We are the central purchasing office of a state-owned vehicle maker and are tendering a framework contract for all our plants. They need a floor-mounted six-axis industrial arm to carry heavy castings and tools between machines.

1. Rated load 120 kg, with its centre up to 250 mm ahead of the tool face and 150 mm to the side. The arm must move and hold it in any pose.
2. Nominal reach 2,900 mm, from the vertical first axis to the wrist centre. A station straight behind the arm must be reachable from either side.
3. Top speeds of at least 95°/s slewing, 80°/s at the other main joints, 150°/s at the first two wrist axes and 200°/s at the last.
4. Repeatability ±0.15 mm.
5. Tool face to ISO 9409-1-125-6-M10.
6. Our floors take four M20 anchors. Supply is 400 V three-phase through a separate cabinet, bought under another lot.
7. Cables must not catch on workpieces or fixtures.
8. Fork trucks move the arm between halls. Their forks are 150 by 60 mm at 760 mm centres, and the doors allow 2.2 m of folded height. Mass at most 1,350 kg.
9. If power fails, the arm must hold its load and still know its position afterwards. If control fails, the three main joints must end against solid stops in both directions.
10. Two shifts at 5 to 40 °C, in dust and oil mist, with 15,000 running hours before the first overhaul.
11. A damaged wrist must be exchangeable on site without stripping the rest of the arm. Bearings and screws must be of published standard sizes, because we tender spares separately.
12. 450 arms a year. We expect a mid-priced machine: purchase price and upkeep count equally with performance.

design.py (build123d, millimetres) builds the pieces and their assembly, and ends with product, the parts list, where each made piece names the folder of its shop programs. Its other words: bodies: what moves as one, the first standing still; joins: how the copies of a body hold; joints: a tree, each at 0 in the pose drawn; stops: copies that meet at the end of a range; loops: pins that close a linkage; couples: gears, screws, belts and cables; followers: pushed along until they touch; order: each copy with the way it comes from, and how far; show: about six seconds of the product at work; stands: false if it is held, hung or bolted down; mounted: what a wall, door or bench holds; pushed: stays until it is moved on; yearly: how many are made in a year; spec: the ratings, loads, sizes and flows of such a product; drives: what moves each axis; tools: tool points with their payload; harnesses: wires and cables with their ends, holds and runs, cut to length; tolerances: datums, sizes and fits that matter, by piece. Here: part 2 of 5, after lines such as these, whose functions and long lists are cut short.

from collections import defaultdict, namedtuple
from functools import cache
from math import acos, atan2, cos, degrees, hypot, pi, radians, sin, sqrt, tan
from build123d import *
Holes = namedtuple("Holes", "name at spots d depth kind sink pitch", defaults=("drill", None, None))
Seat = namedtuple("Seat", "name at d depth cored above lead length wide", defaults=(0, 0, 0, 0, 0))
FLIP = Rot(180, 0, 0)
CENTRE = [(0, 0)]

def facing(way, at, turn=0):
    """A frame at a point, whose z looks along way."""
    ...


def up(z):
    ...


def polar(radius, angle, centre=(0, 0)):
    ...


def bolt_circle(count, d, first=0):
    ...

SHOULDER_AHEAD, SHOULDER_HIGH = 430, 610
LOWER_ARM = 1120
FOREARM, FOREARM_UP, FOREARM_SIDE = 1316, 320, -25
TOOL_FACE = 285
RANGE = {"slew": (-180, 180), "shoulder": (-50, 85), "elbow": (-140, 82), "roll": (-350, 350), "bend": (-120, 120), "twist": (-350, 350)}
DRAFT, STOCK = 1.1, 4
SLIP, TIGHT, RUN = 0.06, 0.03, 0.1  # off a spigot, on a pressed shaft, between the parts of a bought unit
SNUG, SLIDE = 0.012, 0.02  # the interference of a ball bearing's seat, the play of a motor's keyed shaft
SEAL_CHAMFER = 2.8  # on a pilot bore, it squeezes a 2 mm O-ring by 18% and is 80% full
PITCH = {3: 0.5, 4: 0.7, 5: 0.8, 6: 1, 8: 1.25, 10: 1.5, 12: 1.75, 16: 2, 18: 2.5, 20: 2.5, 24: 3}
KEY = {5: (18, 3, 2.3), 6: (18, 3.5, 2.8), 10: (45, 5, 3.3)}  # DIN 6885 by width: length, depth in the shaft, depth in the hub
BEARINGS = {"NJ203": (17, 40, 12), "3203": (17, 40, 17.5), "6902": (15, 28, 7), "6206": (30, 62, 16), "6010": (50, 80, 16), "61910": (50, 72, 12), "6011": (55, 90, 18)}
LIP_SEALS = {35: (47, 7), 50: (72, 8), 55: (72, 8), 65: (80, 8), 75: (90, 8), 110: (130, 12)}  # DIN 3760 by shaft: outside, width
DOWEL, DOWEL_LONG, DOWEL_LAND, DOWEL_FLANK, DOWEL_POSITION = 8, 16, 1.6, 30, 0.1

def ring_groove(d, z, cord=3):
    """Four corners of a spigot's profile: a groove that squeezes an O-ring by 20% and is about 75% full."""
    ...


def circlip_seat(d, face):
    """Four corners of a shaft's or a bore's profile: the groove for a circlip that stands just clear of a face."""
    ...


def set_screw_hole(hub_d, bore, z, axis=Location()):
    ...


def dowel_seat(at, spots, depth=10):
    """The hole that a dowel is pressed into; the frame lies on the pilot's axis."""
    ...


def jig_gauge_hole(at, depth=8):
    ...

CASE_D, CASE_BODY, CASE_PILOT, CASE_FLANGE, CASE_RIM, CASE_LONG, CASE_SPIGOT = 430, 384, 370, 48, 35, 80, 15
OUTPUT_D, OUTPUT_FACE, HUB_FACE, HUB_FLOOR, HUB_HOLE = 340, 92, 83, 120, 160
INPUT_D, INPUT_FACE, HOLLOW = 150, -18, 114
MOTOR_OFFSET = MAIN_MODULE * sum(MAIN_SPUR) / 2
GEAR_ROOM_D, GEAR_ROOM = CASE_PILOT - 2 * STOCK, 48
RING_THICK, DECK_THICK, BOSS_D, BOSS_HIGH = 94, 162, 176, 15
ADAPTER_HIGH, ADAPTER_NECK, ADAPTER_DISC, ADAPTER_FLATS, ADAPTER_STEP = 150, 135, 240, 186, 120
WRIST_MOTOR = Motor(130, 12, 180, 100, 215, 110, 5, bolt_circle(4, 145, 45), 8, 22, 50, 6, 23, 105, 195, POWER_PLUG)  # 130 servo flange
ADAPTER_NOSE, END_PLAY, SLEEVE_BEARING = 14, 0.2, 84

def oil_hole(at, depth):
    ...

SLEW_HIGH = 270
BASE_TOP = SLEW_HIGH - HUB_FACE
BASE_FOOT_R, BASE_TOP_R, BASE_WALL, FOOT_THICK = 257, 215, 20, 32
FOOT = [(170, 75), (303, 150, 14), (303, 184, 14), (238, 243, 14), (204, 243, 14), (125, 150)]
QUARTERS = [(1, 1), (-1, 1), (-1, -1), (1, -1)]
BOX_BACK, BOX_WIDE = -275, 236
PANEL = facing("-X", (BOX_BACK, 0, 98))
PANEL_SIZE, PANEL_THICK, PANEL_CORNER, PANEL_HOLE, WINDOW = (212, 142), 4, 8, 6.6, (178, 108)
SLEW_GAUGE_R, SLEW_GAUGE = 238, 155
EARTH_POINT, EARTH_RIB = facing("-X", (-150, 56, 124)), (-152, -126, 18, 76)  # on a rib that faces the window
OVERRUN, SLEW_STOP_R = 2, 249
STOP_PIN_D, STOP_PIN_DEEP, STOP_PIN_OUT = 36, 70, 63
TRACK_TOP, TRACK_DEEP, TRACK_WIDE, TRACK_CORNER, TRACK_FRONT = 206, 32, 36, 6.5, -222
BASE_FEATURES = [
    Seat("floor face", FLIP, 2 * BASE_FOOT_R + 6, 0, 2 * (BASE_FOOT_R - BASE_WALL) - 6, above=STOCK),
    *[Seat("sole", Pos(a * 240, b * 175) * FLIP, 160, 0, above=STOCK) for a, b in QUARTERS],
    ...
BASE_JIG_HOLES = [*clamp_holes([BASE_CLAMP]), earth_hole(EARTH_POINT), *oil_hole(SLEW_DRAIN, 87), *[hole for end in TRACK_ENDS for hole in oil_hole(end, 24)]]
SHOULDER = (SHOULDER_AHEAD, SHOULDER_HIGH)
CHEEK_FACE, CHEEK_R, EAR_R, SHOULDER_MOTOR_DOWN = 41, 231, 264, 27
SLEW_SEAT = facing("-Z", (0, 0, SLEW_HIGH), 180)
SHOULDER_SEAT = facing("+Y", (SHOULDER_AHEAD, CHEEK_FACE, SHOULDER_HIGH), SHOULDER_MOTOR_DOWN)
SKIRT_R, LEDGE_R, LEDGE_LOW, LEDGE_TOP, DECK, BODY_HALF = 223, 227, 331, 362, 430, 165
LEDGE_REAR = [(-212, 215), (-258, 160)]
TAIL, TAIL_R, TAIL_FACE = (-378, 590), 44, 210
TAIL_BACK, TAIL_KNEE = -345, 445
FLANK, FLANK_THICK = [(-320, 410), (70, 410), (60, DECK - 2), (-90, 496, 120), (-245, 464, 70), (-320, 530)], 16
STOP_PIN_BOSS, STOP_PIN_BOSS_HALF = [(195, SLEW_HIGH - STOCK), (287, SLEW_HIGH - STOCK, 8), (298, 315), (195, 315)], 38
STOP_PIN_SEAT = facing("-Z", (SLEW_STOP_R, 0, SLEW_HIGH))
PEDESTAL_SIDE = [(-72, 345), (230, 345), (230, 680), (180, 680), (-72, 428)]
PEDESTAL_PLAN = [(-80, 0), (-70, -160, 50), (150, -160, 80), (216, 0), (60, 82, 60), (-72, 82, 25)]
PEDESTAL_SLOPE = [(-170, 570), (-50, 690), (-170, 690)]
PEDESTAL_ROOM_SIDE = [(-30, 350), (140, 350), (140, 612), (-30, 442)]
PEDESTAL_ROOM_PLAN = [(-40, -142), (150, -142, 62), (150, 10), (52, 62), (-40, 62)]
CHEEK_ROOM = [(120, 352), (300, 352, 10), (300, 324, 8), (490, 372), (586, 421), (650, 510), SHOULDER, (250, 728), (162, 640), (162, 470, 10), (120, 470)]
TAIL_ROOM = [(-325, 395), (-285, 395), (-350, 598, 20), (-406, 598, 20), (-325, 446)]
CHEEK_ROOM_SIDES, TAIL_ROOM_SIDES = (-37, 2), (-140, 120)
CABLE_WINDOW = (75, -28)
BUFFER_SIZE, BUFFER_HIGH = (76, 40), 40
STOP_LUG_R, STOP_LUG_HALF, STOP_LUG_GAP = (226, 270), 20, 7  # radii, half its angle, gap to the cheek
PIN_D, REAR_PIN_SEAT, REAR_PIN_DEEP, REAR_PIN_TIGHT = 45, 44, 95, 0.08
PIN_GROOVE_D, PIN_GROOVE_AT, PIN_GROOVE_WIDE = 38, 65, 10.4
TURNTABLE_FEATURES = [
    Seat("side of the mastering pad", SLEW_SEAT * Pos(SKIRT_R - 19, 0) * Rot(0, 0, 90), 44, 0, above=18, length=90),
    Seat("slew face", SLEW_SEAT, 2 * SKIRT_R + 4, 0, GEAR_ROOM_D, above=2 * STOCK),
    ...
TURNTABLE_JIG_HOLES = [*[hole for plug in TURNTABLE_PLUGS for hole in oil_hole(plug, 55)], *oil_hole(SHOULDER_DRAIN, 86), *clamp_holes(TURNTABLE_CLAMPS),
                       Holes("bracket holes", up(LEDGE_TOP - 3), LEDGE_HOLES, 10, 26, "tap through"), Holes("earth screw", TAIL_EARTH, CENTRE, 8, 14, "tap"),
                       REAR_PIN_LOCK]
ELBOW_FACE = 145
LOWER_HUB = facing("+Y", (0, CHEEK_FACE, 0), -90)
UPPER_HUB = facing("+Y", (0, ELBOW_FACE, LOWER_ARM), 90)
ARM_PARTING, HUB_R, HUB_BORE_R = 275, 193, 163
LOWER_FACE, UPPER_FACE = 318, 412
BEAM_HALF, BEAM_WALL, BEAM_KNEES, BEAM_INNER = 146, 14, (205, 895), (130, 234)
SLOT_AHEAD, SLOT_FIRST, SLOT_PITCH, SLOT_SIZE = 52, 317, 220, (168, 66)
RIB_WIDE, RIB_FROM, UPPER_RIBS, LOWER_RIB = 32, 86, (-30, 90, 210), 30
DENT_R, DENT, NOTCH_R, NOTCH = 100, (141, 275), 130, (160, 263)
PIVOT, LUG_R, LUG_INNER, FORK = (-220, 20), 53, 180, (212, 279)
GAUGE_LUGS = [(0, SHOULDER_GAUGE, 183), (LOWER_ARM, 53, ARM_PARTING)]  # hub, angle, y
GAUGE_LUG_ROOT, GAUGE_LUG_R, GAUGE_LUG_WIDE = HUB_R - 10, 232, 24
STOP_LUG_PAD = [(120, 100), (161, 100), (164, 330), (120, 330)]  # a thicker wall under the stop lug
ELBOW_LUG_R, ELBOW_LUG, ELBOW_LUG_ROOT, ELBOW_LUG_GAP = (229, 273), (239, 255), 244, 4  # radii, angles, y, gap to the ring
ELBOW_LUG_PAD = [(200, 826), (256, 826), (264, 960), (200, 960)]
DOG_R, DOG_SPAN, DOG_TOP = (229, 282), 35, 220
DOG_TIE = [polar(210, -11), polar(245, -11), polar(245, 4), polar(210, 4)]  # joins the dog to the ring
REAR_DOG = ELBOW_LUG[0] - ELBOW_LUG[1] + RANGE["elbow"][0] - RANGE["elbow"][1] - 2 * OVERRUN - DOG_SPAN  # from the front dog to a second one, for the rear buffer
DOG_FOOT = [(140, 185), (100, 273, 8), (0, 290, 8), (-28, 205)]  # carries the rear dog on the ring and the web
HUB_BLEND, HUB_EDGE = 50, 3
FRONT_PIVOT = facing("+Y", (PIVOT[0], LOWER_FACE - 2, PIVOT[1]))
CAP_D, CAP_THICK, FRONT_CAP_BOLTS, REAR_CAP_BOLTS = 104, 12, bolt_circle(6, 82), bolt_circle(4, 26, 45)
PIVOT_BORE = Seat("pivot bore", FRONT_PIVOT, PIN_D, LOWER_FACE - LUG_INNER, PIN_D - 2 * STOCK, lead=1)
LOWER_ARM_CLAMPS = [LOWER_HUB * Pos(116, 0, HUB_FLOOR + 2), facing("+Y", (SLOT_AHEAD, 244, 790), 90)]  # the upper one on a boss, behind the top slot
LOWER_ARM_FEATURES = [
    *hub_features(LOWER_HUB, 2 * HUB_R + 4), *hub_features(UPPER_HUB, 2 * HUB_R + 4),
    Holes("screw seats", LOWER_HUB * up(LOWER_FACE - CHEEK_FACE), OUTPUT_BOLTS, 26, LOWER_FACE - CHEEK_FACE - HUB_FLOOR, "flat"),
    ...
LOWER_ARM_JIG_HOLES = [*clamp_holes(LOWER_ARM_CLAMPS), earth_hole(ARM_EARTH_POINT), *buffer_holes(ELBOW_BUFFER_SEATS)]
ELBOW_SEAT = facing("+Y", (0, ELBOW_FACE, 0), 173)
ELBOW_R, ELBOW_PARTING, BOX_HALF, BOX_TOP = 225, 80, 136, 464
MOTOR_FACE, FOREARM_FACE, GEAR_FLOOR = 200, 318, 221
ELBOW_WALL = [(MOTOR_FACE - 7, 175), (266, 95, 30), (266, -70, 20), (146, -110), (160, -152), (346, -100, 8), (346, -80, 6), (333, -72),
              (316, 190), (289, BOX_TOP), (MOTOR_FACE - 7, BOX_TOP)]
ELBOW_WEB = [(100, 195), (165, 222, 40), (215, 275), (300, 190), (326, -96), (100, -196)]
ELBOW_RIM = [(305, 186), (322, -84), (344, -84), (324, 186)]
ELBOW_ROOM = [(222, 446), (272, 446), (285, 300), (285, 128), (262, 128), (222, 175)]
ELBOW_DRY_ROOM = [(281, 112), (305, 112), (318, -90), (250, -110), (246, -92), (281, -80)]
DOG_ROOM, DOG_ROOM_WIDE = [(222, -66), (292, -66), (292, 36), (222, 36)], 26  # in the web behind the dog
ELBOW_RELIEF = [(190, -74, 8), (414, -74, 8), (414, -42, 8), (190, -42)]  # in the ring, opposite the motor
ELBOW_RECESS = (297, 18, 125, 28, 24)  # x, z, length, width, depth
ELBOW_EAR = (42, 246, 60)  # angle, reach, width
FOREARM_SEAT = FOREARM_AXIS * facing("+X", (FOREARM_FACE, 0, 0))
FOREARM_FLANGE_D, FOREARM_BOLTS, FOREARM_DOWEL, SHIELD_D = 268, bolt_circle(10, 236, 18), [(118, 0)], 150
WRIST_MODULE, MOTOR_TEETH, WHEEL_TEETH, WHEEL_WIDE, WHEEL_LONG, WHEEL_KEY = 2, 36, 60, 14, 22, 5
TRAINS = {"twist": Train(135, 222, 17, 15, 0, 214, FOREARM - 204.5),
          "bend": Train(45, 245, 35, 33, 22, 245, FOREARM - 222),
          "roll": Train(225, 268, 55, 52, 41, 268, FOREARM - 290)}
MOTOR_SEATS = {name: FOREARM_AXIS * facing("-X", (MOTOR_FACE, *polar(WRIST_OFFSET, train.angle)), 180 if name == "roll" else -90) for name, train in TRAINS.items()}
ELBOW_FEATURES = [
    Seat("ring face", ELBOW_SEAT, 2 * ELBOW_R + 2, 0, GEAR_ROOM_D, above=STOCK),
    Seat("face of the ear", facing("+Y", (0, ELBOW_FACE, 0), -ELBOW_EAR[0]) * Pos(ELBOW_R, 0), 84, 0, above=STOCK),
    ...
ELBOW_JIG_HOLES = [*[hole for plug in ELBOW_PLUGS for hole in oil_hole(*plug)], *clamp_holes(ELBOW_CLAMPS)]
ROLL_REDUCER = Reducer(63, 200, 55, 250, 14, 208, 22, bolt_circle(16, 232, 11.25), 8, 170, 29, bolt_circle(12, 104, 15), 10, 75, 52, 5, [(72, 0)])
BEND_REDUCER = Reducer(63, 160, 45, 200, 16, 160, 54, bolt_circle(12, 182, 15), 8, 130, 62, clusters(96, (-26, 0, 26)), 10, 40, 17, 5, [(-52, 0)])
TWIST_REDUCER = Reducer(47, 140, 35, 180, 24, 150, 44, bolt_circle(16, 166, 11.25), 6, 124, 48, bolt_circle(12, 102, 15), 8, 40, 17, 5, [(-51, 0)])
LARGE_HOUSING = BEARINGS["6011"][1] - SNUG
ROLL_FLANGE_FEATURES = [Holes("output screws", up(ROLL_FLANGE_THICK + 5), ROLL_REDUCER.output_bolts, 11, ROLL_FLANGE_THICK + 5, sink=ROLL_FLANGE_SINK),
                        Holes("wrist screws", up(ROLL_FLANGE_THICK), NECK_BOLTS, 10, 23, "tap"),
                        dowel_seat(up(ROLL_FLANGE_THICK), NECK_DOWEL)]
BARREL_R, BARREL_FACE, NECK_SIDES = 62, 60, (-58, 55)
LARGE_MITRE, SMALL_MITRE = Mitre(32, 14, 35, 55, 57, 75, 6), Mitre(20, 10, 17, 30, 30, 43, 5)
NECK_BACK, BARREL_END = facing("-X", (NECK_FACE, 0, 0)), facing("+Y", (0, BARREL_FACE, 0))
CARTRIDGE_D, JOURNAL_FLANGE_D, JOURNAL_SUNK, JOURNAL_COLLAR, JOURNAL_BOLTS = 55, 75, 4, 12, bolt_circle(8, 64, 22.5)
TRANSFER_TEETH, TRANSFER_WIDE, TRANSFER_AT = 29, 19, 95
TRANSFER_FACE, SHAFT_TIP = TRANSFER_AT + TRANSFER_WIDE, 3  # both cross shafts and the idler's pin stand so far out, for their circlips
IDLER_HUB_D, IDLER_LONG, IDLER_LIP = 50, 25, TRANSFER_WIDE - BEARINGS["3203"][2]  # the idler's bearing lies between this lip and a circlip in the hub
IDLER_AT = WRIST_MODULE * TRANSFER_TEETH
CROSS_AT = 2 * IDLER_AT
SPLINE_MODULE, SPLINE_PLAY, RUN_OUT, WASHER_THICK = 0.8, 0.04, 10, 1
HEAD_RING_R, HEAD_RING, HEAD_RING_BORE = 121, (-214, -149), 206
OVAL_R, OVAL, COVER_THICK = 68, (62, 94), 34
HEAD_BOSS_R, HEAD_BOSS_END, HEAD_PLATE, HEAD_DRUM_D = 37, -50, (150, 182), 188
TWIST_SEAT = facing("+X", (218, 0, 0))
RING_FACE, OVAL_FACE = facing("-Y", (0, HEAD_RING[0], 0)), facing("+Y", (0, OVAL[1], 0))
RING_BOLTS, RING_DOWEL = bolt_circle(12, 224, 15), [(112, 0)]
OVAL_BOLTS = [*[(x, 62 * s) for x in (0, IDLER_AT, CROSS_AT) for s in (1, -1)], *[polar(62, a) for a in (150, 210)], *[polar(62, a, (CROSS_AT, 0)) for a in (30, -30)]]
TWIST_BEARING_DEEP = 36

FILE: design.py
TWIST_SPACER_LONG = TWIST_BEARING_DEEP + 1 - BEARINGS["6206"][2] - RUN  # takes the last mitre gear's thrust from its bearing to the reducer's case
TWIST_SPACER = [(50, 0, -0.5), (61.8, 0, -0.5), (61.8, 10, -0.5), (57, 10), (57, TWIST_SPACER_LONG, -0.5), (50, TWIST_SPACER_LONG, -0.5)]
TWIST_SPACER_HOLES = [Holes("oil way", Rot(0, 0, angle) * facing("+Y", (0, 28.5, 15)), CENTRE, 6, 5) for angle in (0, 180)]
HEAD_FEATURES = [
    Seat("ring face", RING_FACE, 2 * HEAD_RING_R + 6, 0, 185, above=STOCK + 4),
    Seat("ring bore", RING_FACE, HEAD_RING_BORE, HEAD_RING[1] - HEAD_RING[0] + 1, HEAD_RING_BORE - 10, lead=1),
    Holes("cover screws", RING_FACE, RING_BOLTS, 8, 16, "tap"),
    dowel_seat(RING_FACE, RING_DOWEL),
    Seat("oval face", OVAL_FACE * Pos(IDLER_AT, 0), 2 * OVAL_R + 8, 0, above=STOCK + 2, length=CROSS_AT),
    Seat("way for the journal", OVAL_FACE, 82, OVAL[1] - OVAL[0] + 1, 70),
    Seat("bearing and seal seat", OVAL_FACE, LARGE_HOUSING, 22 + LIP_SEALS[JOURNAL_FLANGE_D][1], 82, lead=1),
    Seat("cartridge collar", OVAL_FACE * Pos(CROSS_AT, 0), 66, OVAL[1] - BARREL_FACE, 45),
    Seat("cartridge bore", BARREL_END * Pos(CROSS_AT, 0), CARTRIDGE_D, 26, 45),
    Holes("idler pin", OVAL_FACE, [(IDLER_AT, 0)], 12, 20, "ream"),
    Holes("cover screws", OVAL_FACE, OVAL_BOLTS, 5, 12, "tap"),
    Seat("reducer face", TWIST_SEAT, HEAD_DRUM_D + 4, 0, 120, above=STOCK + 3),
    Seat("reducer pilot", TWIST_SEAT, TWIST_REDUCER.pilot, TWIST_REDUCER.spigot + 1, 54, lead=1),
    Holes("reducer screws", TWIST_SEAT, TWIST_REDUCER.bolts, 6, 14, "tap"),
    Seat("bearing seat", TWIST_SEAT * up(-TWIST_REDUCER.spigot - 1), BEARINGS["6206"][1] - SNUG, TWIST_BEARING_DEEP, 54, lead=1)]


def dowels_from_below(spots, z=0):
    return dowel_seat(up(z) * FLIP, [(x, -y) for x, y in spots], DOWEL_LONG / 2 + 0.5)


ROUND_COVER = [(0, -6), (BEND_REDUCER.output_d, -6), (BEND_REDUCER.output_d, -10, -0.5), (HEAD_RING_BORE - SLIP, -10, -1), (HEAD_RING_BORE - SLIP, 0),
               (2 * HEAD_RING_R, 0, -0.5), (2 * HEAD_RING_R, CAP_THICK, 2), (0, CAP_THICK)]
ROUND_COVER_FEATURES = [Holes("rim screws", up(CAP_THICK), RING_BOLTS, 9, CAP_THICK), Holes("output screws", up(CAP_THICK), BEND_REDUCER.output_bolts, 11, CAP_THICK + 6),
                        dowels_from_below(BEND_REDUCER.dowels, -6), Holes("rim dowel", up(CAP_THICK), RING_DOWEL, DOWEL, CAP_THICK + 1, "ream")]
COVER_PLUG = Pos(IDLER_AT, 0, COVER_THICK)
COVER_SEAL_R, COVER_GROOVE = 52, (4, 2.4)  # width and depth for a 3 mm O-ring
OVAL_COVER_FEATURES = [Seat("gear pocket", Pos(IDLER_AT, 0) * FLIP, 84, IDLER_LONG + 2, length=CROSS_AT),
                       Holes("cover screws", up(COVER_THICK), OVAL_BOLTS, 5.5, COVER_THICK, sink=(10, 9)), *oil_hole(COVER_PLUG, 12)]
TOOL_THICK = TOOL_FACE - 218 - TWIST_REDUCER.face
TOOL_FLANGE = [(0, 0), (TWIST_REDUCER.output_d, 0), (TWIST_REDUCER.output_d, -3, -0.5), (160, -3, -1), (160, TOOL_THICK, -1), (80, TOOL_THICK, -1),
               (80, TOOL_THICK - 8), (0, TOOL_THICK - 8)]  # ISO 9409-1-125-6-M10
TOOL_FLANGE_FEATURES = [Holes("tool screws", up(TOOL_THICK), bolt_circle(6, 125, 30), 10, TOOL_THICK + 3, "tap through"),
                        Holes("tool dowel", up(TOOL_THICK), [(62.5, 0)], 10, 11, "ream"),
                        Holes("output screws", up(TOOL_THICK), TWIST_REDUCER.output_bolts, 9, TOOL_THICK, sink=(15, 9)), dowels_from_below(TWIST_REDUCER.dowels)]
TOOL_FLANGE_GAUGE = jig_gauge_hole(facing("-Y", (0, -80, 8)), 6)
ROLL_FLANGE_FEATURES.append(dowels_from_below(ROLL_REDUCER.dowels))
# At the twist's rated 15.8 N m and 1200 rpm a cross shaft's roller bearings carry 1.6 kN at most (40000 h), and the idler's double-row bearing 1.1 (30000 h).
SMALL_HOUSING, CROSS_BEARING_WIDE = BEARINGS["NJ203"][1] - SNUG, BEARINGS["NJ203"][2]
CROSS_COLLAR = (SMALL_MITRE.back + 1 + CROSS_BEARING_WIDE, TRANSFER_AT - 1 - CROSS_BEARING_WIDE)  # between the two bearings
CARTRIDGE_FIT, JOURNAL_SEAT = CARTRIDGE_D + 2 * TIGHT, BEARINGS["6011"][0] + SNUG  # the fit stays tight in aluminium at 60 C
CARTRIDGE_BORE = [(SMALL_HOUSING, 34, -0.5), (SMALL_HOUSING, CROSS_COLLAR[1] - BARREL_FACE), (35, CROSS_COLLAR[1] - BARREL_FACE),
                  (35, CROSS_COLLAR[0] - BARREL_FACE), (SMALL_HOUSING, CROSS_COLLAR[0] - BARREL_FACE), (SMALL_HOUSING, -22, -0.5)]
CARTRIDGE = [(CARTRIDGE_FIT, -22, -1), (CARTRIDGE_FIT, -14.5), (51, -14.5), (51, -9.3), (CARTRIDGE_FIT, -9.3), (CARTRIDGE_FIT, 0), (65, 0, -1), (65, 34, -1), *CARTRIDGE_BORE]
JOURNAL = [(CARTRIDGE_FIT, -22, -1), (CARTRIDGE_FIT, -JOURNAL_SUNK), (JOURNAL_FLANGE_D, -JOURNAL_SUNK, -SEAL_CHAMFER), (JOURNAL_FLANGE_D, JOURNAL_COLLAR - 1, -1),
           (66, JOURNAL_COLLAR - 1), (66, JOURNAL_COLLAR), (JOURNAL_SEAT, JOURNAL_COLLAR), (JOURNAL_SEAT, 34, -1), *CARTRIDGE_BORE]  # an O-ring under its rim seals fit and screws
JOURNAL_HOLES = Holes("journal screws", up(JOURNAL_COLLAR), JOURNAL_BOLTS, 4.5, JOURNAL_COLLAR + JOURNAL_SUNK, sink=(7.5, 5))
SMALL_SEAT = SMALL_MITRE.bore + SNUG
CROSS_SHAFT = [(0, 22), (SMALL_SEAT, 22, -0.5), (SMALL_SEAT, CROSS_COLLAR[0]), (21, CROSS_COLLAR[0]), (21, CROSS_COLLAR[1]), (SMALL_SEAT, CROSS_COLLAR[1]),
               *circlip_seat(SMALL_SEAT, TRANSFER_FACE), (SMALL_SEAT, TRANSFER_FACE + SHAFT_TIP, -0.5), (0, TRANSFER_FACE + SHAFT_TIP)]
CROSS_KEYS = [(5, 17, 33), (5, 17, 104.5)]  # width, shaft diameter, place
BEND_STUB = [(0, 45), (35 + TIGHT, 45, -1), (35 + TIGHT, 75), (42, 75, -0.5), (42, 96, -1), (30, 96), (30, 101, -0.5),
             (17 - SLIDE, 101), (17 - SLIDE, 135, -1), (0, 135)]
BEND_STUB_KEYS = [(6, 35, 62), (5, 17, 120)]
TWIST_STUB = [(0, 22), (SMALL_SEAT, 22, -0.5), (SMALL_SEAT, 43), (24, 43, -0.5), (24, 67, -0.5), (SMALL_SEAT, 67), (SMALL_SEAT, 102, -0.5), (0, 102)]
TWIST_STUB_KEYS = [(5, 17, 33), (5, 17, 85)]
IDLER_SEAT = (TRANSFER_AT + IDLER_LIP - OVAL[1], TRANSFER_FACE - OVAL[1])
IDLER_PIN = [(0, -18), (12 + TIGHT, -18, -0.5), (12 + TIGHT, 0), (22, 0), (22, IDLER_SEAT[0]), (SMALL_SEAT, IDLER_SEAT[0]),
             *circlip_seat(SMALL_SEAT, IDLER_SEAT[1]), (SMALL_SEAT, IDLER_SEAT[1] + SHAFT_TIP, -0.5), (0, IDLER_SEAT[1] + SHAFT_TIP)]
TRANSFER_TIP = WRIST_MODULE * (TRANSFER_TEETH + 2)
TRANSFER_GEAR = [(17, 0, -0.5), (TRANSFER_TIP, 0, -1), (TRANSFER_TIP, TRANSFER_WIDE, -1), (17, TRANSFER_WIDE, -0.5)]
IDLER_GEAR = [(35, 0, -0.3), (TRANSFER_TIP, 0, -1), (TRANSFER_TIP, TRANSFER_WIDE, -1), (IDLER_HUB_D, TRANSFER_WIDE, 1), (IDLER_HUB_D, IDLER_LONG, -1),
              (SMALL_HOUSING, IDLER_LONG, -0.5), *circlip_seat(SMALL_HOUSING, TRANSFER_WIDE)[::-1], (SMALL_HOUSING, IDLER_LIP), (35, IDLER_LIP)]


def wheel_profile(train):
    tip = WRIST_MODULE * (WHEEL_TEETH + 2)
    return [(train.seat, 0, -0.5), (tip, 0, -1), (tip, WHEEL_WIDE, -1), (train.seat + 20, WHEEL_WIDE, 1), (train.seat + 20, WHEEL_LONG, -1), (train.seat, WHEEL_LONG, -0.3)]


def wheel_set_screw(train):
    return set_screw_hole(train.seat + 20, train.seat, (WHEEL_WIDE + WHEEL_LONG) / 2)


PINION_SET_SCREW = set_screw_hole(40, WRIST_MOTOR.shaft, 12.5)


def motor_pinion_span(train):
    return train.wheel_at - MOTOR_FACE - 1, train.wheel_at - MOTOR_FACE + WHEEL_WIDE + 1


def motor_pinion_profile(train):
    tip, (start, end) = WRIST_MODULE * (MOTOR_TEETH + 2), motor_pinion_span(train)
    return [(WRIST_MOTOR.shaft, 7, -0.5), (40, 7, -1), (40, start, 1), (tip, start, -1), (tip, end, -1), (WRIST_MOTOR.shaft, end, -0.5)]


# ---------------------------------------------------------------- counterbalance; z runs from the rear pivot to the front one, x to the left, y up
CYLINDER_SIDE, CYLINDER_BORE, CYLINDER_D, ROD_D = 245, 56, 68, 30
REAR_EYE_D, ROD_EYE_D, ROD_EYE_WIDE, EYE_BORE, EYE_NECK, ROD_EYE_NECK = 110, 84, 62, 55, 58, 75
MANIFOLD_AT, MANIFOLD_THICK, FLANGE_D, FLANGE_THICK, GLAND_THICK = 391, 60, 110, 24, 18
TIE_BOLTS = bolt_circle(4, 90, 45)
ACCUMULATOR_UP, ACCUMULATOR_DOWN, GAUGE_UP, BLEED_UP, GALLERY = 128, -75, 92, 144, 19
MANIFOLD_TOP, MANIFOLD_BOTTOM, MANIFOLD_HALF, MANIFOLD_END = 164, -99, 56, 30
MANIFOLD_SIDE = [(MANIFOLD_END, MANIFOLD_BOTTOM, 5), (MANIFOLD_END, -54, 12), (MANIFOLD_HALF, -32, 20), (MANIFOLD_HALF, 110, 12), (MANIFOLD_END, 128, 12), (MANIFOLD_END, MANIFOLD_TOP, 8)]
MANIFOLD = [*MANIFOLD_SIDE, *[(-x, y, radius) for x, y, radius in MANIFOLD_SIDE[::-1]]]
MANIFOLD_STEP = (112, 24)  # from this height up, so deep: the lower arm passes with its rear buffer pressed flat
# From the shortest length of the unit to the front buffer pressed flat the piston goes 286; it has 294.
ROD_LONG, PISTON_LONG = 404, 43
BARREL_RELIEF_D, BARREL_RELIEF = CYLINDER_BORE + 1, 10  # takes the eye's spigot and the shrinkage of its weld, and lets the hone run out
BARREL = [(BARREL_RELIEF_D, EYE_NECK), (BARREL_RELIEF_D + 1, EYE_NECK), (CYLINDER_D, EYE_NECK + 6), (CYLINDER_D, MANIFOLD_AT - FLANGE_THICK), (66 - SLIP, MANIFOLD_AT - FLANGE_THICK),
          (66 - SLIP, MANIFOLD_AT + 5.6, -0.5), (CYLINDER_BORE, MANIFOLD_AT + 5.6, -2), (CYLINDER_BORE, EYE_NECK + BARREL_RELIEF), (BARREL_RELIEF_D, EYE_NECK + BARREL_RELIEF - 2)]
EYE_VENT = [Holes("vent", facing("-Y", (0, -CYLINDER_D / 2, EYE_NECK - 7)), CENTRE, 4, 17), Holes("vent", Pos(0, -20, EYE_NECK + 4), CENTRE, 3, 10)]
BARREL_FLANGE = [(66, 0, -0.5), (FLANGE_D, 0, 5), (FLANGE_D, FLANGE_THICK, -1), (66, FLANGE_THICK, -0.5)]
BARREL_FLANGE_HOLES = Holes("tie screws", up(FLANGE_THICK), TIE_BOLTS, 10, FLANGE_THICK, "tap through")
BUSH_AT, WIPER_AT = 20, 51
GLAND = [(40, -30, -0.5), (50 - SLIP, -30, -1.5), (50 - SLIP, -16), (45.4, -16), (45.4, -12), (50 - SLIP, -12), (50 - SLIP, 0), (FLANGE_D, 0, -0.5), (FLANGE_D, GLAND_THICK, -2),
         (68, GLAND_THICK, 2), (68, 56, 6), (40, 56, -0.5), (40, WIPER_AT), (34, WIPER_AT, -0.5), (34, BUSH_AT), (ROD_D + 0.2, BUSH_AT), (ROD_D + 0.2, -22), (40, -22)]
GLAND_HOLES = Holes("tie screws", up(GLAND_THICK), TIE_BOLTS, 11, GLAND_THICK)
PISTON_D = CYLINDER_BORE - 0.4
Groove = namedtuple("Groove", "piece root start wide")
PISTON_GROOVES = [Groove("Guide ring", 52.9, 4, 4), Groove("Piston seal", 46, 17, 9), Groove("Guide ring", 52.9, 35, 4)]  # ISO 10766 for the guide rings
PISTON = [(24, 0), (PISTON_D, 0, -1),
          *[corner for _, root, z, wide in PISTON_GROOVES for corner in ((PISTON_D, z), (root, z), (root, z + wide), (PISTON_D, z + wide))],
          (PISTON_D, PISTON_LONG, -1), (26, PISTON_LONG, -0.5), (26, PISTON_LONG - 11), (24, PISTON_LONG - 11)]
ROD = [(0, -42), (24, -42, -2), (24, -15), (20, -15), (20, -10), (26 - SLIP, -10, -0.5), *ring_groove(26, -5, 2.5), (26 - SLIP, 0), (ROD_D - SLIP, 0),
       (ROD_D - SLIP, ROD_LONG, -1.5), (20, ROD_LONG), (20, ROD_LONG + 6), (24, ROD_LONG + 6), (24, ROD_LONG + 34, -2), (0, ROD_LONG + 34)]
GAUGE_PORT, TOP_PORT = facing("+X", (MANIFOLD_HALF, GAUGE_UP, GALLERY)), facing("+Y", (0, MANIFOLD_TOP, GALLERY))
FILL_PORT, BLEED_PORT = [facing("+X", (MANIFOLD_END, y, GALLERY)) for y in (ACCUMULATOR_DOWN, BLEED_UP)]
MANIFOLD_FEATURES = [
    Seat("oil room", up(MANIFOLD_THICK), 36, MANIFOLD_THICK - 7),
    Seat("gland seat", up(MANIFOLD_THICK), 50, 30.2, 36, lead=1.5),
    Holes("tie screws", up(MANIFOLD_THICK), TIE_BOLTS, 11, MANIFOLD_THICK),
    Seat("barrel seat", FLIP, 66, 8, lead=0.5),
    Holes("accumulator ports", FLIP, [(0, -ACCUMULATOR_UP), (0, -ACCUMULATOR_DOWN)], 18, 18, "tap", pitch=1.5),
    Seat("step", Pos(0, MANIFOLD_STEP[0] + 32, MANIFOLD_THICK), 24, MANIFOLD_STEP[1], length=2 * MANIFOLD_HALF, wide=40),
    Holes("upper gallery", TOP_PORT, CENTRE, 14.5, MANIFOLD_TOP - 12),
    Holes("gallery plug", TOP_PORT, CENTRE, 16, 12, "tap through", pitch=1.5),
    Holes("filling port", FILL_PORT, CENTRE, 16, 13, "tap", pitch=1.5),
    Holes("filling way", FILL_PORT, CENTRE, 6, MANIFOLD_END - 4),
    *oil_hole(BLEED_PORT, MANIFOLD_END - 3),
    *oil_hole(facing("-Y", (0, MANIFOLD_BOTTOM, GALLERY)), -MANIFOLD_BOTTOM - 17),
    *oil_hole(GAUGE_PORT, MANIFOLD_HALF - 3)]
ROD_EYE_THREAD = Holes("rod thread", facing("-Z", (0, 0, -ROD_EYE_NECK)), CENTRE, 24, ROD_EYE_NECK - 22, "tap through")
FRONT_PIN = [(0, LUG_INNER - LOWER_FACE + 4), (PIN_D - 0.03, LUG_INNER - LOWER_FACE + 4, -2), (PIN_D - 0.03, 0), (CAP_D, 0, -0.5), (CAP_D, CAP_THICK, -1), (56, CAP_THICK), (52, CAP_THICK + 2), (0, CAP_THICK + 2)]
FRONT_PIN_HOLES = [Holes("cap screws", up(CAP_THICK), FRONT_CAP_BOLTS, 9, CAP_THICK), Holes("jacking screws", up(CAP_THICK), bolt_circle(2, 82, 30), 8, CAP_THICK, "tap through")]
REAR_PIN_OUT = CYLINDER_D + 2 * WASHER_THICK + END_PLAY
REAR_PIN_FIT, PIN_GROOVE = REAR_PIN_SEAT + REAR_PIN_TIGHT, [side * PIN_GROOVE_WIDE / 2 - PIN_GROOVE_AT for side in (-1, 1)]
REAR_PIN = [(0, -REAR_PIN_DEEP), (REAR_PIN_FIT, -REAR_PIN_DEEP, -2), (REAR_PIN_FIT, PIN_GROOVE[0]), *[(PIN_GROOVE_D, z) for z in PIN_GROOVE], (REAR_PIN_FIT, PIN_GROOVE[1]),
            (REAR_PIN_FIT, -1), (PIN_D - 0.03, 1), (PIN_D - 0.03, REAR_PIN_OUT, -1), (0, REAR_PIN_OUT)]
REAR_PIN_HOLES = Holes("cap screws", up(REAR_PIN_OUT), REAR_CAP_BOLTS, 8, 16, "tap")
REAR_CAP_D, EYE_COVER_BOLTS = 65, bolt_circle(6, 86)
REAR_CAP = [(0, 0), (REAR_CAP_D, 0, -0.5), (REAR_CAP_D, CAP_THICK, -1), (0, CAP_THICK)]
EYE_COVER = [(REAR_CAP_D + 2, 0, -0.5), (CAP_D, 0, -0.5), (CAP_D, CAP_THICK, -1.5), (REAR_CAP_D + 2, CAP_THICK, -0.5)]  # turns with the eye, and shields its thrust washer
EYE_COVER_HOLES = Holes("cover screws", up(CAP_THICK), EYE_COVER_BOLTS, 5.5, CAP_THICK, sink=(10, 8))
EYE_COVER_THREADS = Holes("cover screws", facing("+X", (CYLINDER_D / 2, 0, 0)), EYE_COVER_BOLTS, 5, 8, "tap")
REAR_CAP_HOLES = Holes("cap screws", up(CAP_THICK), REAR_CAP_BOLTS, 9, CAP_THICK)


# ================================================================ sketches and features
ON_FLOOR, HANGING = (Align.CENTER, Align.CENTER, Align.MIN), (Align.CENTER, Align.CENTER, Align.MAX)


def outline(corners, plane=Plane.XY):
    """A polygon with rounded or chamfered corners."""
    with BuildSketch(plane) as sketch:
        Polygon(*[corner[:2] for corner in corners], align=None)
        for u, v, size in [corner for corner in corners if len(corner) == 3]:
            vertex = sketch.vertices().sort_by_distance((u, v, 0))[0]
            if size > 0:
                fillet(vertex, size)
            else:
                chamfer(vertex, -size)
    return sketch.sketch


def half_section(profile):
    return outline([(d / 2, *rest) for d, *rest in profile], Plane.XZ)


def turned(profile):
    with BuildPart() as body:
        revolve(half_section(profile), Axis.Z)
    return body.part


def band(bore, d, low, high):
    return [(bore, low), (d, low), (d, high), (bore, high)]


def span(u0, u1, v0, v1):
    return outline([(u0, v0), (u1, v0), (u1, v1), (u0, v1)])


def disc(radius, centre=(0, 0)):
    with BuildSketch() as sketch:
        with Locations(centre):
            Circle(radius)
    return sketch.sketch


def tangent(point, centre, radius, side):
    """Where a line from the point touches the circle; side 1 is anticlockwise round it."""
    u, v = point[0] - centre[0], point[1] - centre[1]
    return polar(radius, degrees(atan2(v, u) + side * acos(radius / hypot(u, v))), centre)


def drafted(sketch, below, above, edge=0):
    """A sketch drawn out to both sides of the parting z = 0, with draft and rounded edges."""
    with BuildPart() as prism:
        if below:
            add(mirror(extrude(sketch, below, taper=DRAFT, mode=Mode.PRIVATE), Plane.XY, mode=Mode.PRIVATE))
        if above:
            extrude(sketch, above, taper=DRAFT)
        if edge:
            levels = prism.edges().group_by(Axis.Z)
            fillet([*(levels[0] if below else []), *(levels[-1] if above else [])], edge)
    return prism.part


def sideways(sketch, right, parting, left, edge=0):
    """The same for a side view (x, z), drawn out along y."""
    return Plane.XZ.offset(-parting).location * drafted(sketch, left - parting, parting - right, edge)


def trimmed(body, sketch, plane=Plane.XY):
    """What is left of a body inside an outline that is drawn on a plane."""
    with BuildPart() as rest:
        add(body)
        extrude(plane * sketch, 2000, both=True, mode=Mode.INTERSECT)
    return rest.part


def machine(*features):
    """Cuts seats and holes into the part that is being built."""
    cutters = [seat.at * seat_cutter(seat) for seat in features if isinstance(seat, Seat)]
    for holes in [holes for holes in features if isinstance(holes, Holes)]:
        cutters += [holes.at * Pos(*spot) for spot in holes.spots] * hole_cutter(holes)
    add(cutters, mode=Mode.SUBTRACT)


def seat_cutter(seat):
    if seat.length:
        with BuildPart() as cutter:
            with BuildSketch(Plane.XY.offset(-seat.depth)):
                if seat.wide:
                    RectangleRounded(seat.length + seat.d, seat.wide + seat.d, seat.d / 2)
                else:
                    SlotCenterToCenter(seat.length, seat.d)
            extrude(amount=seat.depth + seat.above)
        return cutter.part
    mouth = [(seat.d, -seat.lead), (seat.d + 2 * seat.lead, 0)] if seat.lead else [(seat.d, seat.above)]
    return turned([(0, -seat.depth), (seat.d, -seat.depth), *mouth, (0, seat.above)])


def thread_pitch(holes):
    return holes.pitch or PITCH.get(holes.d, 0)


def core_depth(holes):
    """How deep the drill goes ahead of a tap or reamer."""
    return holes.depth + {"tap": 3 * thread_pitch(holes), "ream": 2}.get(holes.kind, 0)


def core_size(holes):
    return round(holes.d - thread_pitch(holes), 1) if "tap" in holes.kind else holes.d - 0.2 * ("ream" in holes.kind)


def hole_cutter(holes):
    tip = [(core_size(holes), -core_depth(holes)), (core_size(holes), -holes.depth)] if holes.kind in ("tap", "ream") else []
    mouth = [(holes.d, -holes.sink[1]), (holes.sink[0], -holes.sink[1]), (holes.sink[0], 0)] if holes.sink else [(holes.d, 0)]
    return turned([(0, -core_depth(holes)), *tip, (holes.d, -holes.depth), *mouth, (0, 0)])


def back_face(seat):
    """Cuts the ring behind a flange on which its screws bear."""
    add(seat.at * turned(band(seat.cored, seat.d, 0, seat.above)), mode=Mode.SUBTRACT)


def half_gap(module, teeth, backlash, radius):
    """Half the angle between two involute teeth of 20 degrees, at a radius."""
    pitch_r, angle = module * teeth / 2, radians(20)
    pressure = acos(min(pitch_r * cos(angle) / radius, 1))
    return degrees((pi * module / 2 + backlash) / (2 * pitch_r) - tan(angle) + angle + tan(pressure) - pressure)


def tooth_gap(module, teeth, backlash):
    """The room between two teeth, on the x axis."""
    pitch_r = module * teeth / 2
    root_r, tip_r = pitch_r - 1.25 * module, pitch_r + 1.2 * module
    foot = max(pitch_r * cos(radians(20)), root_r)
    flank = [polar(r, half_gap(module, teeth, backlash, r)) for r in (foot, pitch_r, tip_r)]
    root = [polar(root_r, half_gap(module, teeth, backlash, root_r))] if root_r < foot else []
    with BuildSketch() as gap:
        with BuildLine():
            ThreePointArc(*flank)
            ThreePointArc(*[(x, -y) for x, y in flank])
            Line(flank[2], (flank[2][0], -flank[2][1]))
            Polyline(flank[0], *root, *[(x, -y) for x, y in (*root, flank[0])])
        make_face()
    return gap.sketch


BACKLASH = 0.1


def cut_teeth(module, teeth, start, end, backlash=BACKLASH):
    """Cuts spur teeth into the part that is being built; a tooth stands on the x axis."""
    gap = extrude(up(start) * tooth_gap(module, teeth, backlash), end - start, mode=Mode.PRIVATE)
    with PolarLocations(0, teeth, start_angle=180 / teeth):
        add(gap, mode=Mode.SUBTRACT)


def cut_hub_keyway(width, bore, start, end):
    with Locations((0, 0, start)):
        Box(bore / 2 + KEY[width][2], width, end - start, align=(Align.MIN, Align.CENTER, Align.MIN), mode=Mode.SUBTRACT)


def key_seat(width, d, z):
    """The floor of a keyway in a shaft along z; it looks toward +x."""
    return facing("+X", (d / 2 - KEY[width][1], 0, z), 90)


def key_shape(width, high, play=0):
    with BuildPart() as key:
        with BuildSketch():
            SlotOverall(KEY[width][0] - play, width - play)
        extrude(amount=high)
    return key.part


def cut_shaft_keyways(keys):
    for width, d, z in keys:
        add(key_seat(width, d, z) * key_shape(width, width), mode=Mode.SUBTRACT)

# ================================================================ castings: the outer body, the cored rooms, then the machining
def base_body():
    top, lean = BASE_TOP + STOCK, (BASE_FOOT_R - BASE_TOP_R) / BASE_TOP
    ceiling, roof = SLEW_HIGH - HUB_FLOOR - 2, BASE_TOP - STOCK
    with BuildPart() as box:
        add(up(-STOCK) * drafted(outline([(BOX_BACK - 7, -BOX_WIDE / 2, 10), (-150, -BOX_WIDE / 2, 10), (-150, BOX_WIDE / 2, 10), (BOX_BACK - 7, BOX_WIDE / 2, 10)]), 0, TRACK_TOP + 2 * STOCK))
        extrude(outline([(TRACK_FRONT + 1, roof, 3), (0, roof), (0, SLEW_HIGH), (TRACK_FRONT - 1, SLEW_HIGH)], Plane.XZ), BOX_WIDE, both=True, mode=Mode.SUBTRACT)
        add(up(roof) * drafted(disc(10, polar(SLEW_GAUGE_R, SLEW_GAUGE)), 0, TRACK_TOP + STOCK - roof))
    with BuildPart() as body:
        revolve(half_section([(0, -STOCK), (2 * BASE_FOOT_R, -STOCK), (2 * BASE_TOP_R, top), (0, top)]), Axis.Z)
        with Locations(up(-STOCK)):
            for a, b in QUARTERS:
                add(drafted(outline([(a * x, b * y, *rest) for x, y, *rest in FOOT][::a * b]), 0, FOOT_THICK + STOCK + 2, 3))
        add(box.part)
        inside = 2 * (BASE_FOOT_R - BASE_WALL)
        revolve(half_section([(0, -STOCK), (inside, -STOCK), (inside - 2 * lean * ceiling, ceiling, 16), (0, ceiling)]), Axis.Z, mode=Mode.SUBTRACT)
        revolve(half_section([(0, ceiling), (HUB_HOLE + 4, ceiling), (HUB_HOLE, top), (0, top)]), Axis.Z, mode=Mode.SUBTRACT)
        add(up(ceiling + 1) * drafted(span(*EARTH_RIB), 42, 0, 3))
    return body.part


def base_window():
    with BuildPart() as room:
        with BuildSketch(Plane(PANEL * up(20))):
            RectangleRounded(*WINDOW, PANEL_CORNER)
        extrude(amount=-115)
    return room.part


@cache
def make_base():
    with BuildPart() as base:
        add(base_body())
        add(base_window(), mode=Mode.SUBTRACT)
        machine(*BASE_FEATURES, *BASE_JIG_HOLES)
    return base.part


def gear_room(seat, thick):
    """The cored room behind a main reducer: centre gear, cable tube and pinion shaft."""
    bore, floor = HOLLOW - 2 * STOCK, -CASE_SPIGOT + 2
    with BuildPart() as room:
        revolve(half_section([(0, -RING_THICK - 30), (bore, -RING_THICK - 30), (bore, -GEAR_ROOM), (GEAR_ROOM_D, -GEAR_ROOM, -4), (GEAR_ROOM_D, 20), (0, 20)]), Axis.Z)
        add(Pos(MOTOR_OFFSET, 0) * turned([(0, -thick - 20), (70, -thick - 20), (70, floor - 1, -2), (0, floor - 1)]))
    return seat * room.part


def cable_boss(seat):
    """The collar round the cable tube, on the back of a ring."""
    return seat * turned([(0, -RING_THICK - BOSS_HIGH), (BOSS_D - 10, -RING_THICK - BOSS_HIGH, 5), (BOSS_D, -RING_THICK + 5), (0, -RING_THICK + 5)])


def turntable_body():
    knee, saddle, foot, chin = (TAIL_BACK, TAIL_KNEE), (-275, DECK), (-76, DECK), (200, 280)
    back, front = tangent(knee, TAIL, TAIL_R, -1), tangent(saddle, TAIL, TAIL_R, 1)
    crown, jaw = tangent(foot, SHOULDER, CHEEK_R, -1), tangent(chin, SHOULDER, EAR_R, 1)
    with BuildSketch() as tail:
        with BuildLine():
            Polyline(back, knee, (TAIL_BACK, LEDGE_LOW - 3), (85, LEDGE_LOW - 3), (85, DECK), saddle, front)
            ThreePointArc(front, polar(TAIL_R, 120, TAIL), back)
        make_face()
        for corner, radius in ((saddle, 60), (knee, 25), ((85, DECK), 20), ((TAIL_BACK, LEDGE_LOW), 10), ((85, LEDGE_LOW), 10)):
            fillet(tail.vertices().sort_by_distance((*corner, 0))[0], radius)
    with BuildSketch() as cheek:
        with BuildLine():
            Polyline(crown, foot, (foot[0], chin[1]), chin, jaw)
            ThreePointArc(jaw, polar(EAR_R, -50, SHOULDER), polar(EAR_R, -19, SHOULDER))
            Line(polar(EAR_R, -19, SHOULDER), polar(CHEEK_R, -16, SHOULDER))
            ThreePointArc(polar(CHEEK_R, -16, SHOULDER), polar(CHEEK_R, 60, SHOULDER), crown)
        make_face()
        for corner in (polar(EAR_R, -19, SHOULDER), polar(CHEEK_R, -16, SHOULDER)):
            fillet(cheek.vertices().sort_by_distance((*corner, 0))[0], 9)
    with BuildSketch() as ledge:
        with BuildLine():
            side = tangent(LEDGE_REAR[0], (0, 0), LEDGE_R, -1)
            Polyline(side, *LEDGE_REAR, *[(x, -y) for x, y in (*LEDGE_REAR[::-1], side)])
            ThreePointArc((side[0], -side[1]), (LEDGE_R, 0), side)
        make_face()
    wide = LEDGE_R + 10
    with BuildPart() as pedestal:
        add(trimmed(sideways(outline(PEDESTAL_SIDE), -wide, 0, wide), outline(PEDESTAL_PLAN)))
        extrude(outline(PEDESTAL_SLOPE, Plane.YZ), 300, both=True, mode=Mode.SUBTRACT)
    with BuildPart() as body:
        add(trimmed(sideways(span(-300, 300, SLEW_HIGH - 2 * STOCK, LEDGE_LOW + 12), -wide, 0, wide), disc(SKIRT_R)))
        add(trimmed(sideways(span(-300, 300, LEDGE_LOW, LEDGE_TOP), -wide, 0, wide), ledge.sketch))
        add(sideways(tail.sketch, -BODY_HALF, 0, BODY_HALF, 5))
        for side in (1, -1):
            root, top = side * (BODY_HALF - FLANK_THICK), side * BODY_HALF
            add(sideways(outline(FLANK), min(root, top), root, max(root, top)))
        add(sideways(outline(STOP_PIN_BOSS), -STOP_PIN_BOSS_HALF, 0, STOP_PIN_BOSS_HALF))
        add(sideways(disc(TAIL_R - 3.5, TAIL), BODY_HALF - 15, BODY_HALF - 15, TAIL_FACE + STOCK))
        add(sideways(cheek.sketch, CHEEK_FACE - RING_THICK - 2, 0, CHEEK_FACE + STOCK, 4))
        add(pedestal.part)
        add(cable_boss(SHOULDER_SEAT))
        add(trimmed(sideways(span(-300, 0, DECK - 20, DECK + 7), -wide, 0, wide), disc(ADAPTER_NECK / 2 + 1, (-MOTOR_OFFSET, 0))))
        add(sideways(span(-250, -205, SLEW_HIGH - 18, LEDGE_LOW + 5), -45, 0, 45))  # mastering pad
    return body.part


def turntable_room():
    """The hollow in deck, pedestal, cheek and tail, with the cable window above it and a cleaning hole under the tail."""
    floor = LEDGE_LOW + 15
    with BuildPart() as pedestal:
        extrude(outline(PEDESTAL_ROOM_SIDE, Plane.XZ), LEDGE_R, both=True)
        extrude(outline(PEDESTAL_ROOM_PLAN), SHOULDER_HIGH + CHEEK_R, mode=Mode.INTERSECT)
        extrude(up(-26) * outline(PEDESTAL_SLOPE, Plane.YZ), 300, both=True, mode=Mode.SUBTRACT)
    with BuildPart() as room:
        with BuildSketch(Plane.XY.offset(floor)):
            with Locations((-132, 0)):
                RectangleRounded(386, 2 * BODY_HALF - 36, 30)
        extrude(amount=DECK - 18 - floor)
        with Locations((-MOTOR_OFFSET, 0, floor)):
            Cylinder(62, 100, align=ON_FLOOR, mode=Mode.SUBTRACT)
        chamfer([*room.edges().group_by(Axis.Z)[0], *room.edges().group_by(Axis.Z)[-1]], 5)
        add(pedestal.part)
        with BuildSketch(Plane.XZ.offset(-CHEEK_ROOM_SIDES[0])):
            add(outline(CHEEK_ROOM))
            add([disc(GEAR_ROOM_D / 2 + 18, SHOULDER), disc(62, polar(MOTOR_OFFSET, -SHOULDER_MOTOR_DOWN, SHOULDER))], mode=Mode.SUBTRACT)
        extrude(amount=CHEEK_ROOM_SIDES[0] - CHEEK_ROOM_SIDES[1])
        extrude(outline(TAIL_ROOM, Plane.XZ.offset(-TAIL_ROOM_SIDES[0])), TAIL_ROOM_SIDES[0] - TAIL_ROOM_SIDES[1])
        extrude(Plane.XZ.offset(-TAIL_FACE) * disc(TAIL_R, TAIL), REAR_PIN_DEEP + 15, mode=Mode.SUBTRACT)
        with BuildSketch(Plane.XY.offset(floor - 2)):
            SlotCenterPoint((CABLE_WINDOW[0] / 2, CABLE_WINDOW[1] / 2), CABLE_WINDOW, HOLLOW + 4)
        extrude(amount=320)
        with BuildSketch(Plane.XY.offset(floor + 10)):
            with Locations((-292, 0)):
                RectangleRounded(46, 180, 20)
        extrude(amount=-45)
        add(STOP_PIN_SEAT * turned(band(0, STOP_PIN_D - 2 * STOCK, -STOP_PIN_DEEP - 20, 3 * STOCK)))
    return room.part


@cache
def make_turntable():
    with BuildPart() as turntable:
        add(turntable_body())
        add(turntable_room(), mode=Mode.SUBTRACT)
        add(gear_room(SLEW_SEAT, DECK_THICK), mode=Mode.SUBTRACT)
        add(gear_room(SHOULDER_SEAT, RING_THICK), mode=Mode.SUBTRACT)
        machine(*TURNTABLE_FEATURES, *TURNTABLE_JIG_HOLES)
    return turntable.part


def beam(wall=0):
    """The cranked box beam between the hubs, or with a wall the room inside it."""
    low, high = BEAM_KNEES
    front_view = [(BEAM_INNER[0] + wall, 60), (LOWER_FACE - wall, 60), (LOWER_FACE - wall, low, 200), (UPPER_FACE - wall, high, 200), (UPPER_FACE - wall, LOWER_ARM - 60),
                  (BEAM_INNER[1] + wall, LOWER_ARM - 60), (BEAM_INNER[1] + wall, high, 200), (BEAM_INNER[0] + wall, low, 200)]
    with BuildPart() as box:
        add(trimmed(sideways(span(wall - BEAM_HALF, BEAM_HALF - wall, 0, LOWER_ARM), 100, ARM_PARTING, 440), outline(front_view), Plane.YZ))
        fillet([edge for edge in box.edges() if abs(edge.center().X) > 100 and 61 < edge.center().Z < LOWER_ARM - 61 and abs(edge.center().Y - ARM_PARTING) > 1], 6)
    return box.part


def pivot_lug():
    heel, toe = (-140, 195), (-120, -8)
    with BuildSketch() as lug:
        with BuildLine():
            upper, lower = tangent(heel, PIVOT, LUG_R, 1), tangent(toe, PIVOT, LUG_R, -1)
            Polyline(lower, toe, (-100, heel[1]), heel, upper)
            ThreePointArc(upper, polar(LUG_R, 200, PIVOT), lower)
        make_face()
    return lug.sketch


def gauge_lug(hub, angle, y):
    """A lug on a hub for the mastering gauge."""
    half = GAUGE_LUG_WIDE / 2
    return up(hub) * Rot(0, -angle, 0) * sideways(outline([(GAUGE_LUG_ROOT, -half, 2.5), (GAUGE_LUG_R, -half, 6), (GAUGE_LUG_R, half, 6), (GAUGE_LUG_ROOT, half, 2.5)]), y - half, y, y + half, 2)


def stop_lug(radii, angles, tip, root):
    """It stands on the beam's inner face, and runs round a reducer."""
    with BuildSketch() as lug:
        add(sector(radii[0], angles))
        Circle(radii[1], mode=Mode.INTERSECT)
        fillet(lug.vertices(), 3)
    return sideways(lug.sketch, tip, root, root)


def hub_blend(toward):
    """The outline of a hub where it runs into the beam, just under the skin of both."""
    with BuildSketch() as sketch:
        Circle(HUB_R - 0.5)
        with Locations((0, toward * HUB_R / 2)):
            Rectangle(2 * BEAM_HALF - 1, HUB_R)
        fillet([vertex for vertex in sketch.vertices() if 1 < abs(vertex.Y) < HUB_R - 1], HUB_BLEND)
    return sketch.sketch


def lower_arm_body():
    with BuildPart() as body:
        add(beam())
        add(stop_lug(STOP_LUG_R, (90 - STOP_LUG_HALF, 90 + STOP_LUG_HALF), CHEEK_FACE + STOP_LUG_GAP, BEAM_INNER[0] + BEAM_WALL))
        add(up(LOWER_ARM) * stop_lug(ELBOW_LUG_R, ELBOW_LUG, ELBOW_FACE + ELBOW_LUG_GAP, ELBOW_LUG_ROOT))
        for hub, inner, face, toward in ((LOWER_HUB, BEAM_INNER[0], LOWER_FACE, 1), (UPPER_HUB, BEAM_INNER[1], UPPER_FACE, -1)):
            add(sideways(disc(HUB_R, (0, hub.position.Z)), hub.position.Y + HUB_FACE - STOCK, ARM_PARTING, face, HUB_EDGE))
            add(up(hub.position.Z) * sideways(hub_blend(toward), inner + 6, ARM_PARTING, face - 6))
        add(sideways(pivot_lug(), LUG_INNER, ARM_PARTING, LOWER_FACE))
        add([gauge_lug(*lug) for lug in GAUGE_LUGS])
    return body.part


def sector(radius, angles):
    """All that lies outside a radius between two angles."""
    with BuildSketch() as sketch:
        Polygon((0, 0), *[polar(330, angles[0] + (angles[1] - angles[0]) * k / 4) for k in range(5)], align=None)
        Circle(radius, mode=Mode.SUBTRACT)
    return sketch.sketch


def hub_pocket(hub, face, ribs, dented):
    floor = hub.position.Y + HUB_FLOOR + 2
    with BuildSketch() as mouth:
        Circle(HUB_BORE_R)
        for angle in ribs:
            with Locations(Rot(0, 0, angle) * Pos(RIB_FROM, 0)):
                Rectangle(100, RIB_WIDE, align=(Align.MIN, Align.CENTER), mode=Mode.SUBTRACT)
        if dented:
            add(sector(DENT_R, DENT), mode=Mode.SUBTRACT)
        fillet([vertex for vertex in mouth.vertices() if abs(vertex.Y) > 1], 8)
    with BuildPart() as pocket:
        add(Pos(0, 0, hub.position.Z) * sideways(mouth.sketch, floor, face + 10, face + 10))
        add(hub * turned(band(0, HUB_HOLE, HUB_FACE - 20, HUB_FLOOR + 10)))
    return pocket.part


def lower_arm_room():
    """Both ribbed hubs, the hollow of the beam that joins them, and its three slots."""
    with BuildPart() as room:
        add(beam(BEAM_WALL))
        for pad in (STOP_LUG_PAD, ELBOW_LUG_PAD):
            extrude(outline(pad, Plane.YZ), BEAM_HALF, both=True, mode=Mode.SUBTRACT)
        add(LOWER_ARM_CLAMPS[1] * turned([(0, -18), (40, -18), (30, 0, 2), (0, 0)]), mode=Mode.SUBTRACT)
        for hub in (LOWER_HUB, UPPER_HUB):
            add(hub * turned(band(0, 2 * HUB_R - 10, 0, 400)), mode=Mode.SUBTRACT)
        for hub, face, way in ((LOWER_HUB, LOWER_FACE, 1), (UPPER_HUB, UPPER_FACE, -1)):
            floor = hub.position.Y + HUB_FLOOR + 8
            with BuildSketch(Plane.XY.offset(hub.position.Z + way * 130)):
                with Locations((0, (floor + face - 26) / 2)):
                    RectangleRounded(140, face - 26 - floor, 30)
            extrude(amount=way * 70)
        add(hub_pocket(LOWER_HUB, LOWER_FACE, [LOWER_RIB], True))
        add(hub_pocket(UPPER_HUB, UPPER_FACE, UPPER_RIBS, False))
        with BuildSketch(Plane.XZ.offset(-ARM_PARTING - 5)):
            with Locations([(SLOT_AHEAD, SLOT_FIRST + k * SLOT_PITCH) for k in range(3)]):
                SlotOverall(*SLOT_SIZE, rotation=90)
        extrude(amount=ARM_PARTING - UPPER_FACE - 5)
    return room.part


def lower_arm_fork():
    """The slot for the rod eye, and the notch through which the rod swings when the arm leans forward."""
    with BuildPart() as room:
        with BuildSketch(Plane.XZ.offset(-FORK[0])):
            add(sector(NOTCH_R, NOTCH))
            add(span(-300, -192, 40, 170))
            Circle(290, mode=Mode.INTERSECT)
        extrude(amount=FORK[0] - FORK[1])
        with BuildSketch(Plane.XZ.offset(-FORK[1])):
            add(sector(NOTCH_R, (180, NOTCH[1])))
            add(pivot_lug(), mode=Mode.SUBTRACT)
            Circle(210, mode=Mode.INTERSECT)
        extrude(amount=FORK[1] - LOWER_FACE - 10)
        with BuildSketch(Plane.XZ.offset(-FORK[1])) as relief:
            add(sector(DENT_R + 18, (DENT[0] + 9, NOTCH[1] - 8)))
            Circle(HUB_R - 18, mode=Mode.INTERSECT)
            fillet([vertex for vertex in relief.vertices() if abs(vertex.Y) > 1], 8)
        extrude(amount=FORK[1] - CHEEK_FACE - HUB_FLOOR - 2)
        add(FRONT_PIVOT * turned(band(0, PIVOT_BORE.cored, -PIVOT_BORE.depth - 10, 12)))
    return room.part


@cache
def make_lower_arm():
    with BuildPart() as arm:
        add(lower_arm_body())
        add(lower_arm_room(), mode=Mode.SUBTRACT)
        add(lower_arm_fork(), mode=Mode.SUBTRACT)
        machine(*LOWER_ARM_FEATURES, *LOWER_ARM_JIG_HOLES)
    return arm.part


def elbow_dog():
    """The outline of the stop beside the ring; each flank lies flat on its buffer."""
    first = ELBOW_LUG[1] + RANGE["elbow"][1] + OVERRUN
    clear = BUFFER_HIGH - (ELBOW_LUG_ROOT - ELBOW_PARTING) * tan(radians(DRAFT))
    with BuildSketch() as dog:
        add(sector(DOG_R[0], (first, first + DOG_SPAN)))
        Circle(DOG_R[1], mode=Mode.INTERSECT)
        for angle in (first, first + DOG_SPAN):
            Rectangle(3 * DOG_R[1], 2 * clear, rotation=angle, mode=Mode.SUBTRACT)
        fillet(dog.vertices().filter_by(lambda vertex: abs(vertex.Y) > 0.01), 4)
    return dog.sketch


def elbow_body():
    right, left, back = FOREARM_SIDE - BOX_HALF, FOREARM_SIDE + BOX_HALF, ELBOW_FACE - RING_THICK - 2
    with BuildSketch() as ring:
        Circle(ELBOW_R)
        with Locations(Rot(0, 0, ELBOW_EAR[0]) * Pos(ELBOW_EAR[1] - 40, 0)):
            RectangleRounded(80, ELBOW_EAR[2], 10)
    with BuildSketch() as recess:
        with Locations(ELBOW_RECESS[:2]):
            SlotOverall(*ELBOW_RECESS[2:4], rotation=90)
    with BuildPart() as body:
        add(sideways(outline(ELBOW_WALL), right, ELBOW_PARTING, left, 2.5))
        add(sideways(ring.sketch, back, ELBOW_PARTING, ELBOW_FACE + STOCK, 4))
        add(sideways(outline(ELBOW_WEB), back + 6, ELBOW_PARTING, left))
        add(sideways(outline(ELBOW_RIM), right + 2, right + 16, right + 16, 2))
        for turn in (0, REAR_DOG):
            add(Rot(0, -turn, 0) * sideways(elbow_dog(), ELBOW_PARTING, ELBOW_PARTING, DOG_TOP))
            add(Rot(0, -turn, 0) * sideways(outline(DOG_TIE), ELBOW_PARTING, ELBOW_PARTING, ELBOW_FACE - 2))
        add(sideways(outline(DOG_FOOT), back + 8, ELBOW_PARTING, left - 4))
        add(cable_boss(ELBOW_SEAT))
        add(FOREARM_SEAT * turned(band(0, FOREARM_FLANGE_D - 2, -40, STOCK)))
        add(sideways(recess.sketch, right, right, right + ELBOW_RECESS[4]), mode=Mode.SUBTRACT)
    return body.part


def elbow_room():
    """The room for the three spur pairs, and the hollows of the wall under it and of the ring."""
    with BuildPart() as relief:
        revolve(half_section(ELBOW_RELIEF), Axis.Z, 160)
    with BuildPart() as room:
        add(ELBOW_SEAT * Rot(0, 0, 100) * relief.part)
        add(FOREARM_SEAT * turned(band(0, 136, -60, 20)))
        for corners in (ELBOW_ROOM, ELBOW_DRY_ROOM):
            extrude(outline([(*corner, 4) for corner in corners], Plane.XZ.offset(-FOREARM_SIDE)), BOX_HALF - 16, both=True)
        extrude(outline([(*corner, 8) for corner in DOG_ROOM], Plane.XZ.offset(16 - BOX_HALF - FOREARM_SIDE)), DOG_ROOM_WIDE)
        for name, seat in MOTOR_SEATS.items():
            end = -max(motor_pinion_span(TRAINS[name])[1] + 3, 56)
            add(seat * turned([(0, end), (84, end, 3), (84, 20), (0, 20)]))
    return room.part


@cache
def make_elbow_housing():
    with BuildPart() as housing:
        add(elbow_body())
        add(gear_room(ELBOW_SEAT, RING_THICK), mode=Mode.SUBTRACT)
        add(elbow_room(), mode=Mode.SUBTRACT)
        machine(*ELBOW_FEATURES, *ELBOW_JIG_HOLES)
    return housing.part


ALONG_X = facing("+X", (0, 0, 0))
